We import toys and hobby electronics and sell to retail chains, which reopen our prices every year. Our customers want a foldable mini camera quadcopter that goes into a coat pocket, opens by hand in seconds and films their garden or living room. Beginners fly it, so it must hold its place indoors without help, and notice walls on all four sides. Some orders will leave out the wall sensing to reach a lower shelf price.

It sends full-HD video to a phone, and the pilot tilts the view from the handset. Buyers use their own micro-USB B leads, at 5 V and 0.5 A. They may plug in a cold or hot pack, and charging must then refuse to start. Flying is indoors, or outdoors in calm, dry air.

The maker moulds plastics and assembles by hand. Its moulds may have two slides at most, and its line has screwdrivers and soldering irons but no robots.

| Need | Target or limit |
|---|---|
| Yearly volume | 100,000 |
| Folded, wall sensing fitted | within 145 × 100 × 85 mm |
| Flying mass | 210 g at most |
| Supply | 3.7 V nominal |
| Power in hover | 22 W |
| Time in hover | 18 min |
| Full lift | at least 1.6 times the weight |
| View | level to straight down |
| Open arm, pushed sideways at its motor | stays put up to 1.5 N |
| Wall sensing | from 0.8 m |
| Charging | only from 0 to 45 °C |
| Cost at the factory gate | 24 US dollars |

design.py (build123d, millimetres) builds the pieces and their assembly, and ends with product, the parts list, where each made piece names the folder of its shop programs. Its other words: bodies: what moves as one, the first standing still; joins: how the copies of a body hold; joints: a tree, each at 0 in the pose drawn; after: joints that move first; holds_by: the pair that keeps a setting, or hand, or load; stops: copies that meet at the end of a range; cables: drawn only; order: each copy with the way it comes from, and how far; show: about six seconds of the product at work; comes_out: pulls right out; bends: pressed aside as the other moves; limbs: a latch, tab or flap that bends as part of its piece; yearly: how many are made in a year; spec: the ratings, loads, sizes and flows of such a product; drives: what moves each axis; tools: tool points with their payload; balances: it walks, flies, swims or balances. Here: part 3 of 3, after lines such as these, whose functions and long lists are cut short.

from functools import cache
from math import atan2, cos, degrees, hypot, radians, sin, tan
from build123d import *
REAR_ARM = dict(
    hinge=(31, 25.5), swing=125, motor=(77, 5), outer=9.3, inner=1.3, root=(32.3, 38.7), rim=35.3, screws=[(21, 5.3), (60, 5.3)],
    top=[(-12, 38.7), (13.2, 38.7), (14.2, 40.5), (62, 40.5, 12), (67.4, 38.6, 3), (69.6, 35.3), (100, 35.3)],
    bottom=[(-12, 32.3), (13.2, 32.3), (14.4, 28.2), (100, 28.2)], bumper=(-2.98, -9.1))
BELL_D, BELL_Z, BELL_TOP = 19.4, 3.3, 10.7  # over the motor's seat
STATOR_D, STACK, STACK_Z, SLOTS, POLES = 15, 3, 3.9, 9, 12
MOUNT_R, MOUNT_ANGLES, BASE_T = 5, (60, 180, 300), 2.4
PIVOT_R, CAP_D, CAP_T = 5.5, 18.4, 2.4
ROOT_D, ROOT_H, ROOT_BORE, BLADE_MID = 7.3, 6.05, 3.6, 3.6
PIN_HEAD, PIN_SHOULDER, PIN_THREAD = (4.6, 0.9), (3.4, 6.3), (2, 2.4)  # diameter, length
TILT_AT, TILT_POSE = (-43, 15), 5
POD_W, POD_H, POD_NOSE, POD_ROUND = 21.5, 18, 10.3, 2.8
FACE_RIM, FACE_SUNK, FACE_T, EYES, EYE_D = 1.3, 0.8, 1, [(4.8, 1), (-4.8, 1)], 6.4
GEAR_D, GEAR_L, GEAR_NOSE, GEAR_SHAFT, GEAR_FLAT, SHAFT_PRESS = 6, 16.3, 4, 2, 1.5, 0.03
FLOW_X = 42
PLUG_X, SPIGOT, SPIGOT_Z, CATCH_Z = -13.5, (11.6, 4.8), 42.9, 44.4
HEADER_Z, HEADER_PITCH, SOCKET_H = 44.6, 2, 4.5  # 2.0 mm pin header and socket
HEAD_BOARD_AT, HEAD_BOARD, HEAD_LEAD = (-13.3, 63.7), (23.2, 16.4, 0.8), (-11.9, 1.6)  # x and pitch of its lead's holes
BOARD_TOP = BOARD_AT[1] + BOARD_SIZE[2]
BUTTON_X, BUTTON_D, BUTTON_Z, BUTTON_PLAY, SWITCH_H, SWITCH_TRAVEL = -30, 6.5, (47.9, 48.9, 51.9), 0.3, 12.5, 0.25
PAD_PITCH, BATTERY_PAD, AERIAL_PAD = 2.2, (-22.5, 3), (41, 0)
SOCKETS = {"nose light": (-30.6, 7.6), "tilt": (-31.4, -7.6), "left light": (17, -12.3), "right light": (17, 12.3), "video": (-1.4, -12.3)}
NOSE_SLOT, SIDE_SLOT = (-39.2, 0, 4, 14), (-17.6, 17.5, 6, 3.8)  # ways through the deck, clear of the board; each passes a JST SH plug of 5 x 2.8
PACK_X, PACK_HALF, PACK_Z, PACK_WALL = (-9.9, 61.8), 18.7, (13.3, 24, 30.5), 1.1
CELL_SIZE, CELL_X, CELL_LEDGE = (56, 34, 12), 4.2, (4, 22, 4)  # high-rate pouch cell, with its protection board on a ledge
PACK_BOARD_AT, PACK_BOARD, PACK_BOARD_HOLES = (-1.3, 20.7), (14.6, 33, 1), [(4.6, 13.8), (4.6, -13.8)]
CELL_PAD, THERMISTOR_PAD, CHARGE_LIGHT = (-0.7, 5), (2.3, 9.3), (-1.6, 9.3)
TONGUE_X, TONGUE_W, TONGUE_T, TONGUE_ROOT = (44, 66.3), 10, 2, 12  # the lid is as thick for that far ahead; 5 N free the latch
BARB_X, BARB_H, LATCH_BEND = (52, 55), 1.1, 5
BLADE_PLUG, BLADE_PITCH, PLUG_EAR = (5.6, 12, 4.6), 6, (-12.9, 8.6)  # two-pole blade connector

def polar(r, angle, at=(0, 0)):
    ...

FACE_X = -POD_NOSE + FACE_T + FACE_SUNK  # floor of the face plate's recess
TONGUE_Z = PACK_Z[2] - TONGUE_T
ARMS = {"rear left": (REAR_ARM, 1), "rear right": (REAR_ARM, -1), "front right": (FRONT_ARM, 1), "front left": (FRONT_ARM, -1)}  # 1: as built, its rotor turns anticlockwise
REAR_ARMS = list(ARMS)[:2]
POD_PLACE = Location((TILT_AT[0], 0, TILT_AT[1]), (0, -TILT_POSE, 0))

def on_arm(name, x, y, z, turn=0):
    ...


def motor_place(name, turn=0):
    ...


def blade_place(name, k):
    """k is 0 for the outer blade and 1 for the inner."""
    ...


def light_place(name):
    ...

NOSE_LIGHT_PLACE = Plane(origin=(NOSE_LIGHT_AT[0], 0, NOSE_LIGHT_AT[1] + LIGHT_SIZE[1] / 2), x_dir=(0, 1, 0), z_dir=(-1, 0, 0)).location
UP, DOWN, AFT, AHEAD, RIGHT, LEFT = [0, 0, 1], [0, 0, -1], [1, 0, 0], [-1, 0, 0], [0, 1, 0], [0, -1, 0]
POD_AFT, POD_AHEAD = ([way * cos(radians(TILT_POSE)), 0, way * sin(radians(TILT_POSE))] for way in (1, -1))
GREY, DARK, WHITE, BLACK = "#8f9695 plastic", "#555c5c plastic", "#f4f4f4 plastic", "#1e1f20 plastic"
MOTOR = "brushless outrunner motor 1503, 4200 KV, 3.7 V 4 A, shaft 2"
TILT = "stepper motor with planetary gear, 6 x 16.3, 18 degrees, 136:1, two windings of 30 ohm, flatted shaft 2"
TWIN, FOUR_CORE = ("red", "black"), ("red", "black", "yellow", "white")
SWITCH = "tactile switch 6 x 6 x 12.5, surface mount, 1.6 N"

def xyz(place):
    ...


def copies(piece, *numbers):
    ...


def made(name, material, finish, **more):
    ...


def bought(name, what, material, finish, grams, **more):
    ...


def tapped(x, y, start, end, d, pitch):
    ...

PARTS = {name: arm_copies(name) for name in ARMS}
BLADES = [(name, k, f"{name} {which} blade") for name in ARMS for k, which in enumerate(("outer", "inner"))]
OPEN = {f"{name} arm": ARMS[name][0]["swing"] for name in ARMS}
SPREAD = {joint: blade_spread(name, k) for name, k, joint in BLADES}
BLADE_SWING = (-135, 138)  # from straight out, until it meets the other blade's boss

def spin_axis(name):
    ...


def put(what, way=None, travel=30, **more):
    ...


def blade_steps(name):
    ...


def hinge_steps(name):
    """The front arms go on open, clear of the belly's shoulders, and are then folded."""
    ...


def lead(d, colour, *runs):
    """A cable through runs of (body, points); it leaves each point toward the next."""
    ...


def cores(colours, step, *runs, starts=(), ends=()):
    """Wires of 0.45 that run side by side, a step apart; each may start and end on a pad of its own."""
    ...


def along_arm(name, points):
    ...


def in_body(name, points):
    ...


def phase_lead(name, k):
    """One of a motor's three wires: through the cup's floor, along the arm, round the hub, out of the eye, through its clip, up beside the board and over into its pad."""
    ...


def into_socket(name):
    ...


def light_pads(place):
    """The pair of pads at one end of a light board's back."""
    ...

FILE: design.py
def arm_light_lead(name):
    (hx, hy), level, (sx, sy) = REAR_ARM["hinge"], REAR_ARM["root"][0] + 2.4, SOCKETS["right light"]
    run = [(30.2, 3.3, 32.4), (28.6, 3.5, 33.4), (27, 3.9, 35.4), (24.5, 3.3, 36.9), (21, 3.05, 37), (16, 3, 36.6), (10, 2.6, level + 0.8), (6.2, 1, level)]
    eye = [(*polar(4.35, a), level) for a in (340, 305, 275, 248)] + [(-3.9, -3.1, level), (-5.7, -4.7, level - 0.6)]
    way = [(hx + 0.6, hy - 8.7, level - 0.5), (hx + 0.6, hy - 9.2, 36.2), (hx + 0.2, hy - 9.2, 39.4), (hx - 1.4, hy - 10.4, 43), (hx - 7, hy - 12.5, 45), (sx + 2, sy + 0.2, 45)]
    return cores(TWIN, (0.2, 0, 0.45), along_arm(name, run + eye), in_body(name, way), ("body", into_socket(f"{name.split()[1]} light")), starts=light_pads(light_place(name)))


def in_pod(points):
    return "camera", [xyz(POD_PLACE * Pos(*p)) for p in points]


def battery_lead(colour, side):
    """From the blade plug up through a side slot, and over the board's edge into its pad."""
    (px, py), (x, y), back = BATTERY_PAD, SIDE_SLOT[:2], PACK_X[0] - BLADE_PLUG[0]
    way = [(back, py, PACK_Z[1]), (back - 1, py + 0.1, PACK_Z[1]), (back - 4.6, py + 4.6, 23.8), (x - 1.2, y - 4.6, 24.6), (x - 0.6, y, 30), (x - 0.5, y + 0.1, BOARD_TOP), (x - 0.9, y - 3.6, 43.4), (px + 1.4, py + 4, 43.8), (px, py, 39.4), (px, py, BOARD_TOP)]
    return lead(1.6, colour, ("body", [(a, side * b, z) for a, b, z in way]))


def cell_lead(d, colour, x, y):
    """From the cell's protection board up into a hole of the pack board."""
    low, under = PACK_Z[0] + PACK_WALL + 1.6, PACK_BOARD_AT[1]
    return lead(d, colour, ("battery", [(CELL_X, y, low), (CELL_X - 0.4, y, low), (x + 0.3 * (CELL_X - x), y, low + 1.4), (x, y, under - 0.4), (x, y, under + 0.3)]))


# Supply rails
#   VBAT, 3.7 V from the cell, 6 A in hover and 16 A at peak: cell and its protection board, pack board, blade socket and plug, two 1.6 mm leads, main board.
#     It feeds only the regulator, the button and the main switch.
#   VSW, VBAT through the main switch, two transistors that the processor turns on: four bridges (4 A each), video module (0.4 A), tilt (2 x 0.12 A), lights (3 x 40 mA).
#   3V3, 0.15 A from the regulator: flight processor, inertial sensor, barometer, radio, four motor controllers, head.
#   5 V, 0.5 A from the pack's micro-USB socket: its charger, while the pack is out. The cell's thermistor has a third lead, and stops it outside 0 to 45 C.
# Each motor: its own controller and three half bridges, by three phase wires, which the frame pinches ahead of their pads. Tilt stepper: two H-bridges, by a four-core lead.
# The phase wires and battery leads carry more than a small plug bears. They stand up beside the board as it goes in, and are soldered from above.
# Lights: a twin lead each, switched on the low side. Both cameras: a flex each to the video module, which has a four-core lead to the main board.
# Head: four-core lead to its pin header. The button carries under 0.1 mA: it starts the regulator, and later tells the processor to open the main switch and let it go.
# The handset's stop command shuts the bridges off; switched off, they have no supply.
CABLES = [
    *(phase_lead(name, k) for name in ARMS for k in range(3)),
    *(core for name in REAR_ARMS for core in arm_light_lead(name)),
    *cores(TWIN, (0, 0.5, 0), ("body", [(-47.2, -7.6, 28.2), (-45.4, -5.4, 28.2), (-42.6, -1, 28.4), (-39.8, 3.6, 29.2), (-38.8, 5, 31.4), (-38.2, 5.4, 39), (-35.4, 6.4, 44), (-32, 7.4, 45), *into_socket("nose light")]),
           starts=light_pads(NOSE_LIGHT_PLACE)),
    *cores(FOUR_CORE, (0, 0.5, 0), in_pod([(GEAR_D / 2, -5.5, 0), (4.6, -5.5, 0.2), (7, -5.5, 1.1), (8.8, -5.5, 2.6), (9.1, -5.5, 4.8), (7.4, -5.4, 7.6)]),
           ("body", [(-37.3, -5.1, 25), (-38.4, -5.1, 29), (-38.8, -5.1, 32), (-38.2, -5.4, 39), (-36, -6.4, 44), (-32.8, -7.4, 45), *into_socket("tilt")])),
    lead(0.2, "orange", in_pod([(FACE_X + 4, 3.8, 3), (-3, 3.7, 4), (0, 3.6, 4.4), (6.8, 3.6, 4.4), (8.5, 3.6, 5.4), (7.6, 3.2, 8.2)]),
         ("body", [(-36.6, 2, 25), (-35.6, 1, 27.4), (-32.5, 0.5, 28.2), (-29.5, 0, 25), (-27.5, 0.5, 17), (-22, 1.5, 12.6), (-12, 2, 12), (-8.2, 2, 12)])),
    lead(0.2, "orange", ("body", [(FLOW_X - 2, 0, 10.2), (FLOW_X - 5, 0, 11.4), (30, 0, 12), (24.2, 0, 12)])),
    *cores(FOUR_CORE, (0.4, 0.3, 0), ("body", [(-8.1, -7.5, 9), (-12.5, -7.7, 9.2), (-15.6, -9.4, 12.4), (-15.8, -13, 19), (-15.8, -17.2, 28), (-15.8, -17.5, 33), (-15.4, -17.3, 39), (-13, -14.6, 44.2), (-8, -12.6, 45.6), (-3.2, -12.3, 45.4),
                                               *into_socket("video")])),
    battery_lead("red", 1), battery_lead("black", -1),
    cell_lead(1.6, "red", *CELL_PAD), cell_lead(1.6, "black", CELL_PAD[0], -CELL_PAD[1]), cell_lead(0.45, "yellow", *THERMISTOR_PAD),
    *cores(FOUR_CORE, (0, 0.5, 0), ("body", [(PLUG_X - 0.6, 0, 52), (PLUG_X - 0.8, 0, 55.5), (PLUG_X - 0.2, 0, 57.3), (PLUG_X + 0.6, 0, 59), (PLUG_X + 1.6, 0, 60.6), (HEAD_LEAD[0], 0, 61.6)]),
           starts=[(PLUG_X + (k - 1.5) * HEADER_PITCH, 0, HEADER_Z + 3.6) for k in range(4)], ends=[(HEAD_LEAD[0], HEAD_LEAD[1] * (k - 1.5), HEAD_BOARD_AT[1]) for k in range(4)]),
    lead(0.6, "white", ("body", [(*AERIAL_PAD, BOARD_TOP), (AERIAL_PAD[0] + 0.5, 0, 40), (AERIAL_PAD[0] + 3, 0, 41), (52, 2, 39), (55, 8, 37), (54, 18, 36)])),  # aerial, a quarter wave with a free end
]

product = {
    "name": "Folding camera quadcopter",
    "yearly": 100000,
    "pieces": {
        **made("Belly", "ABS", GREY), **made("Frame", "ABS", GREY), **made("Top cover", "ABS", WHITE), **made("Nose panel", "ABS", "#7d8484 plastic"),
        **made("Light guide", "PC", "#ffffff plastic"), **made("Power button", "ABS", WHITE),
        **{k: v for name in ARMS for piece in ("arm", "arm cover") for k, v in made(f"{name.capitalize()} {piece}", "ABS", GREY).items()},
        **made("Left arm lens", "PC", "#ff2a20 plastic"), **made("Right arm lens", "PC", "#ff2a20 plastic"),
        **made("Detent leaf", "stainless spring steel 301", "stainless steel", flexible=True),
        **made("CCW blade", "PA6", "#3a3b3d plastic"), **made("CW blade", "PA6", "#3a3b3d plastic"),
        **made("Blade screw", "cold-heading steel C10C", "blackened steel", threads=[{"male": True, "d": PIN_THREAD[0], "pitch": 0.4, "from": [0, 0, -0.4], "to": [0, 0, -PIN_THREAD[1]]}]),
        **made("Left cheek", "ABS", "#7d8484 plastic"), **made("Right cheek", "ABS", "#7d8484 plastic"),
        **made("Pod front", "ABS", "#7d8484 plastic"), **made("Pod back", "ABS", "#7d8484 plastic"), **made("Camera face", "acrylic", "#434547 plastic"),
        **made("Left head shell", "ABS", DARK), **made("Right head shell", "ABS", DARK), **made("Head face", "PC", "#434547 plastic"), **made("Dome", "PC", BLACK),
        **made("Receiver boot", "TPE", "black rubber"),
        **made("Battery tray", "ABS", GREY), **made("Battery lid", "ABS", GREY),
        **made("Main board", "FR4", "blue"), **made("Head board", "FR4", "black"), **made("Pack board", "FR4", "green"), **made("Light board", "FR4", "white"),
        **bought("Motor base", MOTOR, "aluminium 7075", "black anodised", 0.7, threads=[tapped(*polar(MOUNT_R, a), 0, BASE_T, 1.6, 0.35) for a in MOUNT_ANGLES]),
        **bought("Motor stator", MOTOR, "copper on silicon steel", "copper", 3),
        **bought("Motor bearing", MOTOR, "bearing steel", "steel", 0.2),
        **bought("Motor bell", MOTOR, "steel and magnets", "chrome", 2.7),
        **bought("Motor cap", MOTOR, "aluminium and steel", "black anodised", 1, threads=[tapped(x, 0, BELL_TOP, BELL_TOP - CAP_T, PIN_THREAD[0], 0.4) for x in (PIVOT_R, -PIVOT_R)]),
        **bought("Tilt motor", TILT, "steel and acetal", "black plastic", 1.2), **bought("Tilt shaft", TILT, "steel", "steel", 0.1),
        **bought("Tilt washer", "felt washer 3.1 x 5 x 0.5", "felt", "black felt", 0.002),
        **bought("Front camera", "camera module 1080p, wide angle, 8.5 x 8.5, on flex", "plastic and glass", "black plastic", 0.6),
        **bought("Flow camera", "optical flow camera module VGA, 8.5 x 8.5, on flex", "plastic and glass", "black plastic", 0.5),
        **bought("Camera lens", "cover lens 6.3 x 1, coated glass", "glass", "#10262b plastic", 0.08),  # the left one is a dummy
        **bought("Video module", "Wi-Fi video module for two cameras, 3.7 V 0.4 A", "FR4", "green", 3.5),
        **bought("Power switch", SWITCH, "pa6", "black plastic", 0.25), **bought("Switch plunger", SWITCH, "pom", "grey plastic", 0.13),
        **bought("Barometer foam", "open-cell foam cap 6 x 6 x 3, self-adhesive", "foam", "black foam", 0.01),
        **bought("Head socket", "pin socket 1 x 4, 2.0 mm pitch", "pa6", "black plastic", 0.15), **bought("Head plug", "pin header 1 x 4, 2.0 mm pitch", "pa6 and brass", "black plastic", 0.15),
        **bought("Cell", "high-rate lithium polymer pouch cell 12 x 34 x 56, 3.7 V, 2 Ah, 15 C, with 20 A protection board and 10k thermistor", "cell in aluminium foil", "aluminium", 42),
        **bought("Battery socket", "blade battery socket, 2 poles, 20 A, for a board", "pa6 and brass", "black plastic", 0.7),
        **bought("Battery plug", "blade battery plug, 2 poles, 20 A, with ears", "pa6 and brass", "black plastic", 0.8),
        **bought("Hinge shim", "acetal shim washer 5.3 x 9 x 0.3", "acetal (POM)", "white plastic", 0.02),
        **bought("Hinge screw", "washer-head tapping screw 2 x 6, flange 7", "steel", "zinc steel", 0.35, threads=[{"male": True, "d": 2, "pitch": -0.9, "from": [0, 0, 0], "to": [0, 0, -6]}]),
        "Hinge ring": {"bought": "ORING 5x1"}, "Motor screw": {"bought": "ISO7045 M1.6x3"},
        "Short screw": {"bought": "TAPPING 1.4x4"}, "Medium screw": {"bought": "TAPPING 1.4x5"}, "Long screw": {"bought": "TAPPING 1.4x6"}, "Frame screw": {"bought": "TAPPING 1.7x6"},
    },
    "bodies": {
        "body": ["Belly-1", "Frame-1"],
        **{f"{name} arm": [c["shell"], c["cover"], *c["fixed"], *c["motor_screws"], *c["cover_screws"], *c["light"]] for name, c in PARTS.items()},
        **{f"{name} rotor": [c["bell"], c["cap"], *c["blade_screws"]] for name, c in PARTS.items()},
        **{joint: [PARTS[name]["blades"][k]] for name, k, joint in BLADES},
        "camera": ["Pod front-1", "Pod back-1", "Camera face-1", *copies("Camera lens", 1, 2), "Front camera-1", "Tilt motor-1", *copies("Medium screw", 3, 4)],
        "battery": ["Battery tray-1", "Battery lid-1", "Cell-1", "Pack board-1", "Battery socket-1", *copies("Short screw", 11, 12)],
        "button": ["Power button-1", "Switch plunger-1"],
    },
    "joins": [
        *([PARTS[name]["light"][1], PARTS[name]["cover"], "glue"] for name in REAR_ARMS), ["Light board-3", "Belly-1", "glue"],
        ["Camera face-1", "Pod front-1", "glue"], ["Camera lens-1", "Camera face-1", "glue"], ["Camera lens-2", "Camera face-1", "glue"],
        ["Front camera-1", "Pod front-1", "glue"], ["Tilt motor-1", "Pod front-1", "glue"], ["Flow camera-1", "Belly-1", "glue"],
        ["Tilt shaft-1", "Right cheek-1", "press"], ["Power button-1", "Switch plunger-1", "press"], ["Receiver boot-1", "Head board-1", "glue"],
        ["Power switch-1", "Main board-1", "solder"], ["Head socket-1", "Main board-1", "solder"], ["Barometer foam-1", "Main board-1", "glue"],
        ["Head face-1", "Left head shell-1", "glue"], ["Left head shell-1", "Top cover-1", "snap"], ["Right head shell-1", "Top cover-1", "snap"],  # 0.35 deep and ramped both ways: about 15 N pull the head out
        ["Cell-1", "Battery tray-1", "glue"],  # double-sided tape
        ["Battery socket-1", "Pack board-1", "solder"], ["Battery lid-1", "Battery tray-1", "weld"],  # ultrasonic
        # thread locker on the screws that spin or shake
        *([screw, c["cap"], "glue"] for c in PARTS.values() for screw in c["blade_screws"]),
        *([screw, c["fixed"][0], "glue"] for c in PARTS.values() for screw in c["motor_screws"]),
    ],
    "joints": [
        *({"name": f"{name} arm", "type": "hinge", "on": "body", "moves": f"{name} arm", "at": xyz(on_arm(name, 0, 0, sum(arm["root"]) / 2)), "axis": spin_axis(name),
           "range": [0, arm["swing"]], "holds_by": [PARTS[name]["leaf"], PARTS[name]["shell"]]} for name, (arm, _) in ARMS.items()),
        *({"name": f"{name} rotor", "type": "hinge", "on": f"{name} arm", "moves": f"{name} rotor", "at": xyz(motor_place(name) * Pos(0, 0, STACK_Z)), "axis": spin_axis(name),
           "after": {**OPEN, **{joint: SPREAD[joint] for n, _, joint in BLADES if n == name}}} for name in ARMS),
        *({"name": joint, "type": "hinge", "on": f"{name} rotor", "moves": joint, "at": xyz(blade_place(name, k) * Pos(0, 0, BLADE_MID)), "axis": spin_axis(name),
           "range": [SPREAD[joint] + swing for swing in BLADE_SWING], "holds_by": "load",  # spin flings it out
           "after": {**OPEN, **{other: SPREAD[other] for n, j, other in BLADES if n == name and j != k}}} for name, k, joint in BLADES),
        {"name": "tilt", "type": "hinge", "on": "body", "moves": "camera", "at": xyz(POD_PLACE), "axis": LEFT, "range": [-TILT_POSE, 90 - TILT_POSE]},
        {"name": "battery", "type": "slide", "on": "body", "moves": "battery", "at": [PACK_X[1], 0, PACK_Z[1]], "axis": AFT, "range": [0, 76], "comes_out": True, "after": {"latch": LATCH_BEND},
         "holds_by": ["Battery lid-1", "Frame-1"]},
        {"name": "button", "type": "slide", "on": "body", "moves": "button", "at": [BUTTON_X, 0, BUTTON_Z[2]], "axis": DOWN, "range": [0, SWITCH_TRAVEL], "holds_by": ["Switch plunger-1", "Power switch-1"]},
    ],
    "limbs": [{"name": "latch", "of": "Battery lid-1", "box": [[TONGUE_X[0], -TONGUE_W / 2 - 0.4, TONGUE_Z - 0.3], [TONGUE_X[1] + 1, TONGUE_W / 2 + 0.4, PACK_Z[2] + 2]],
               "at": [TONGUE_X[0], 0, PACK_Z[2] - TONGUE_T / 2], "axis": RIGHT, "range": [0, LATCH_BEND]}],
    "bends": [[c["leaf"], c["shell"]] for c in PARTS.values()],
    "stops": [
        *({"joint": f"{name} arm", "at": at, "between": [PARTS[name]["shell"], "Frame-1" if name in REAR_ARMS else "Belly-1"]} for name, (arm, _) in ARMS.items() for at in (0, arm["swing"])),
        *({"joint": "tilt", "at": at, "between": ["Pod back-1", "Left cheek-1"]} for at in (-TILT_POSE, 90 - TILT_POSE)),
        {"joint": "battery", "at": 0, "between": ["Battery socket-1", "Battery plug-1"]},
    ],
    "drives": [
        # A rotor lifts 0.45 N at 6,450 rpm and 0.0046 N m, which is hover. The cell drives it, through 0.42 ohm in all, to 8,600 rpm and 0.008 N m, which lifts 0.8 N and takes 3.9 A.
        *({"joint": f"{name} rotor", "by": [c["fixed"][1], c["bell"]], "rated": 0.006, "peak": 0.008, "speed": 51600} for name, c in PARTS.items()),
        # The tilt counts steps of 0.13 degrees, 340 a second, from the level stop, on which it homes at power-on; at a stop or under a finger the stepper only slips.
        {"joint": "tilt", "by": ["Tilt shaft-1", "Tilt motor-1"], "rated": 0.005, "peak": 0.01, "speed": 45},
    ],
    "tools": [{"on": "Pod front-1", "at": xyz(POD_PLACE * Pos(-POD_NOSE, *EYES[0])), "payload_kg": 0}],
    "balances": True,
    "cables": CABLES,

    "order": [
        put("Belly-1"), put("Flow camera-1", UP), put("Video module-1", UP), put(copies("Short screw", 9, 10), UP), put("Light board-3", UP),
        {"group": "camera", "steps": [
            put("Pod front-1"), put("Front camera-1", POD_AFT), put(["Tilt motor-1", "Tilt shaft-1"], POD_AFT),
            put("Pod back-1", POD_AFT), put(copies("Medium screw", 3, 4), POD_AFT), put("Camera face-1", POD_AHEAD), put(copies("Camera lens", 1, 2), POD_AHEAD),
            put("Right cheek-1", RIGHT), {"group": "left cheek", "steps": [put("Left cheek-1"), put("Tilt washer-1", RIGHT)]}, put("@left cheek", LEFT)]},
        put("@camera", DOWN), put(copies("Medium screw", 1, 2), UP),
        *hinge_steps("front right"), *hinge_steps("front left"), put("Light guide-1", UP),
        {"group": "frame", "steps": [put("Frame-1"), put("Battery plug-1", DOWN), put(copies("Medium screw", 5, 6), DOWN), put("Nose panel-1", UP), put(copies("Long screw", 5, 6), DOWN)]},
        put("@frame", UP, 40), put(copies("Frame screw", 1, 2, 3, 4), UP),
        *hinge_steps("rear left"), *hinge_steps("rear right"),
        {"group": "board", "steps": [put("Main board-1"), put(["Power switch-1", "Switch plunger-1"], UP), put("Power button-1", UP), put("Head socket-1", UP), put("Barometer foam-1", UP)]},
        put("@board", UP), put(copies("Frame screw", 5, 6, 7, 8), UP),  # now the leads are soldered and plugged in
        put("Top cover-1", UP), put(copies("Long screw", 1, 2, 3, 4), DOWN, 40), *blade_steps("rear left"), *blade_steps("rear right"),
        {"group": "head", "steps": [
            put("Left head shell-1"), put("Dome-1", RIGHT), {"group": "head board", "steps": [put("Head board-1"), put("Receiver boot-1", UP)]}, put("@head board", RIGHT),
            put("Head plug-1", RIGHT), put("Right head shell-1", RIGHT), put(["Long screw-7", "Short screw-13"], RIGHT), put("Head face-1", AHEAD)]},
        put("@head", UP),
        {"group": "pack", "steps": [
            put("Battery tray-1"), put("Cell-1", UP), {"group": "pack board", "steps": [put("Pack board-1"), put("Battery socket-1", UP)]}, put("@pack board", UP),
            put(copies("Short screw", 11, 12), UP), put("Battery lid-1", UP)]},
        put("@pack", AFT, 85),
    ],
    "show": [
        {"move": {k: v for k, v in OPEN.items() if "rear" in k}, "seconds": 1},
        {"move": {k: v for k, v in OPEN.items() if "front" in k}, "seconds": 1},
        {"move": SPREAD, "light": True, "seconds": 0.6},
        {"move": {**{f"{name} rotor": 1440 for name in ARMS}, "tilt": 80}, "seconds": 2, "steady": True},
        {"move": {**{f"{name} rotor": 2880 for name in ARMS}, "tilt": 0}, "seconds": 2, "steady": True},
    ],
    "spec": {"grams": 174, "size": [140, None, 70], "volts": 3.7, "watts": 22, "run_hours": 0.3},
}
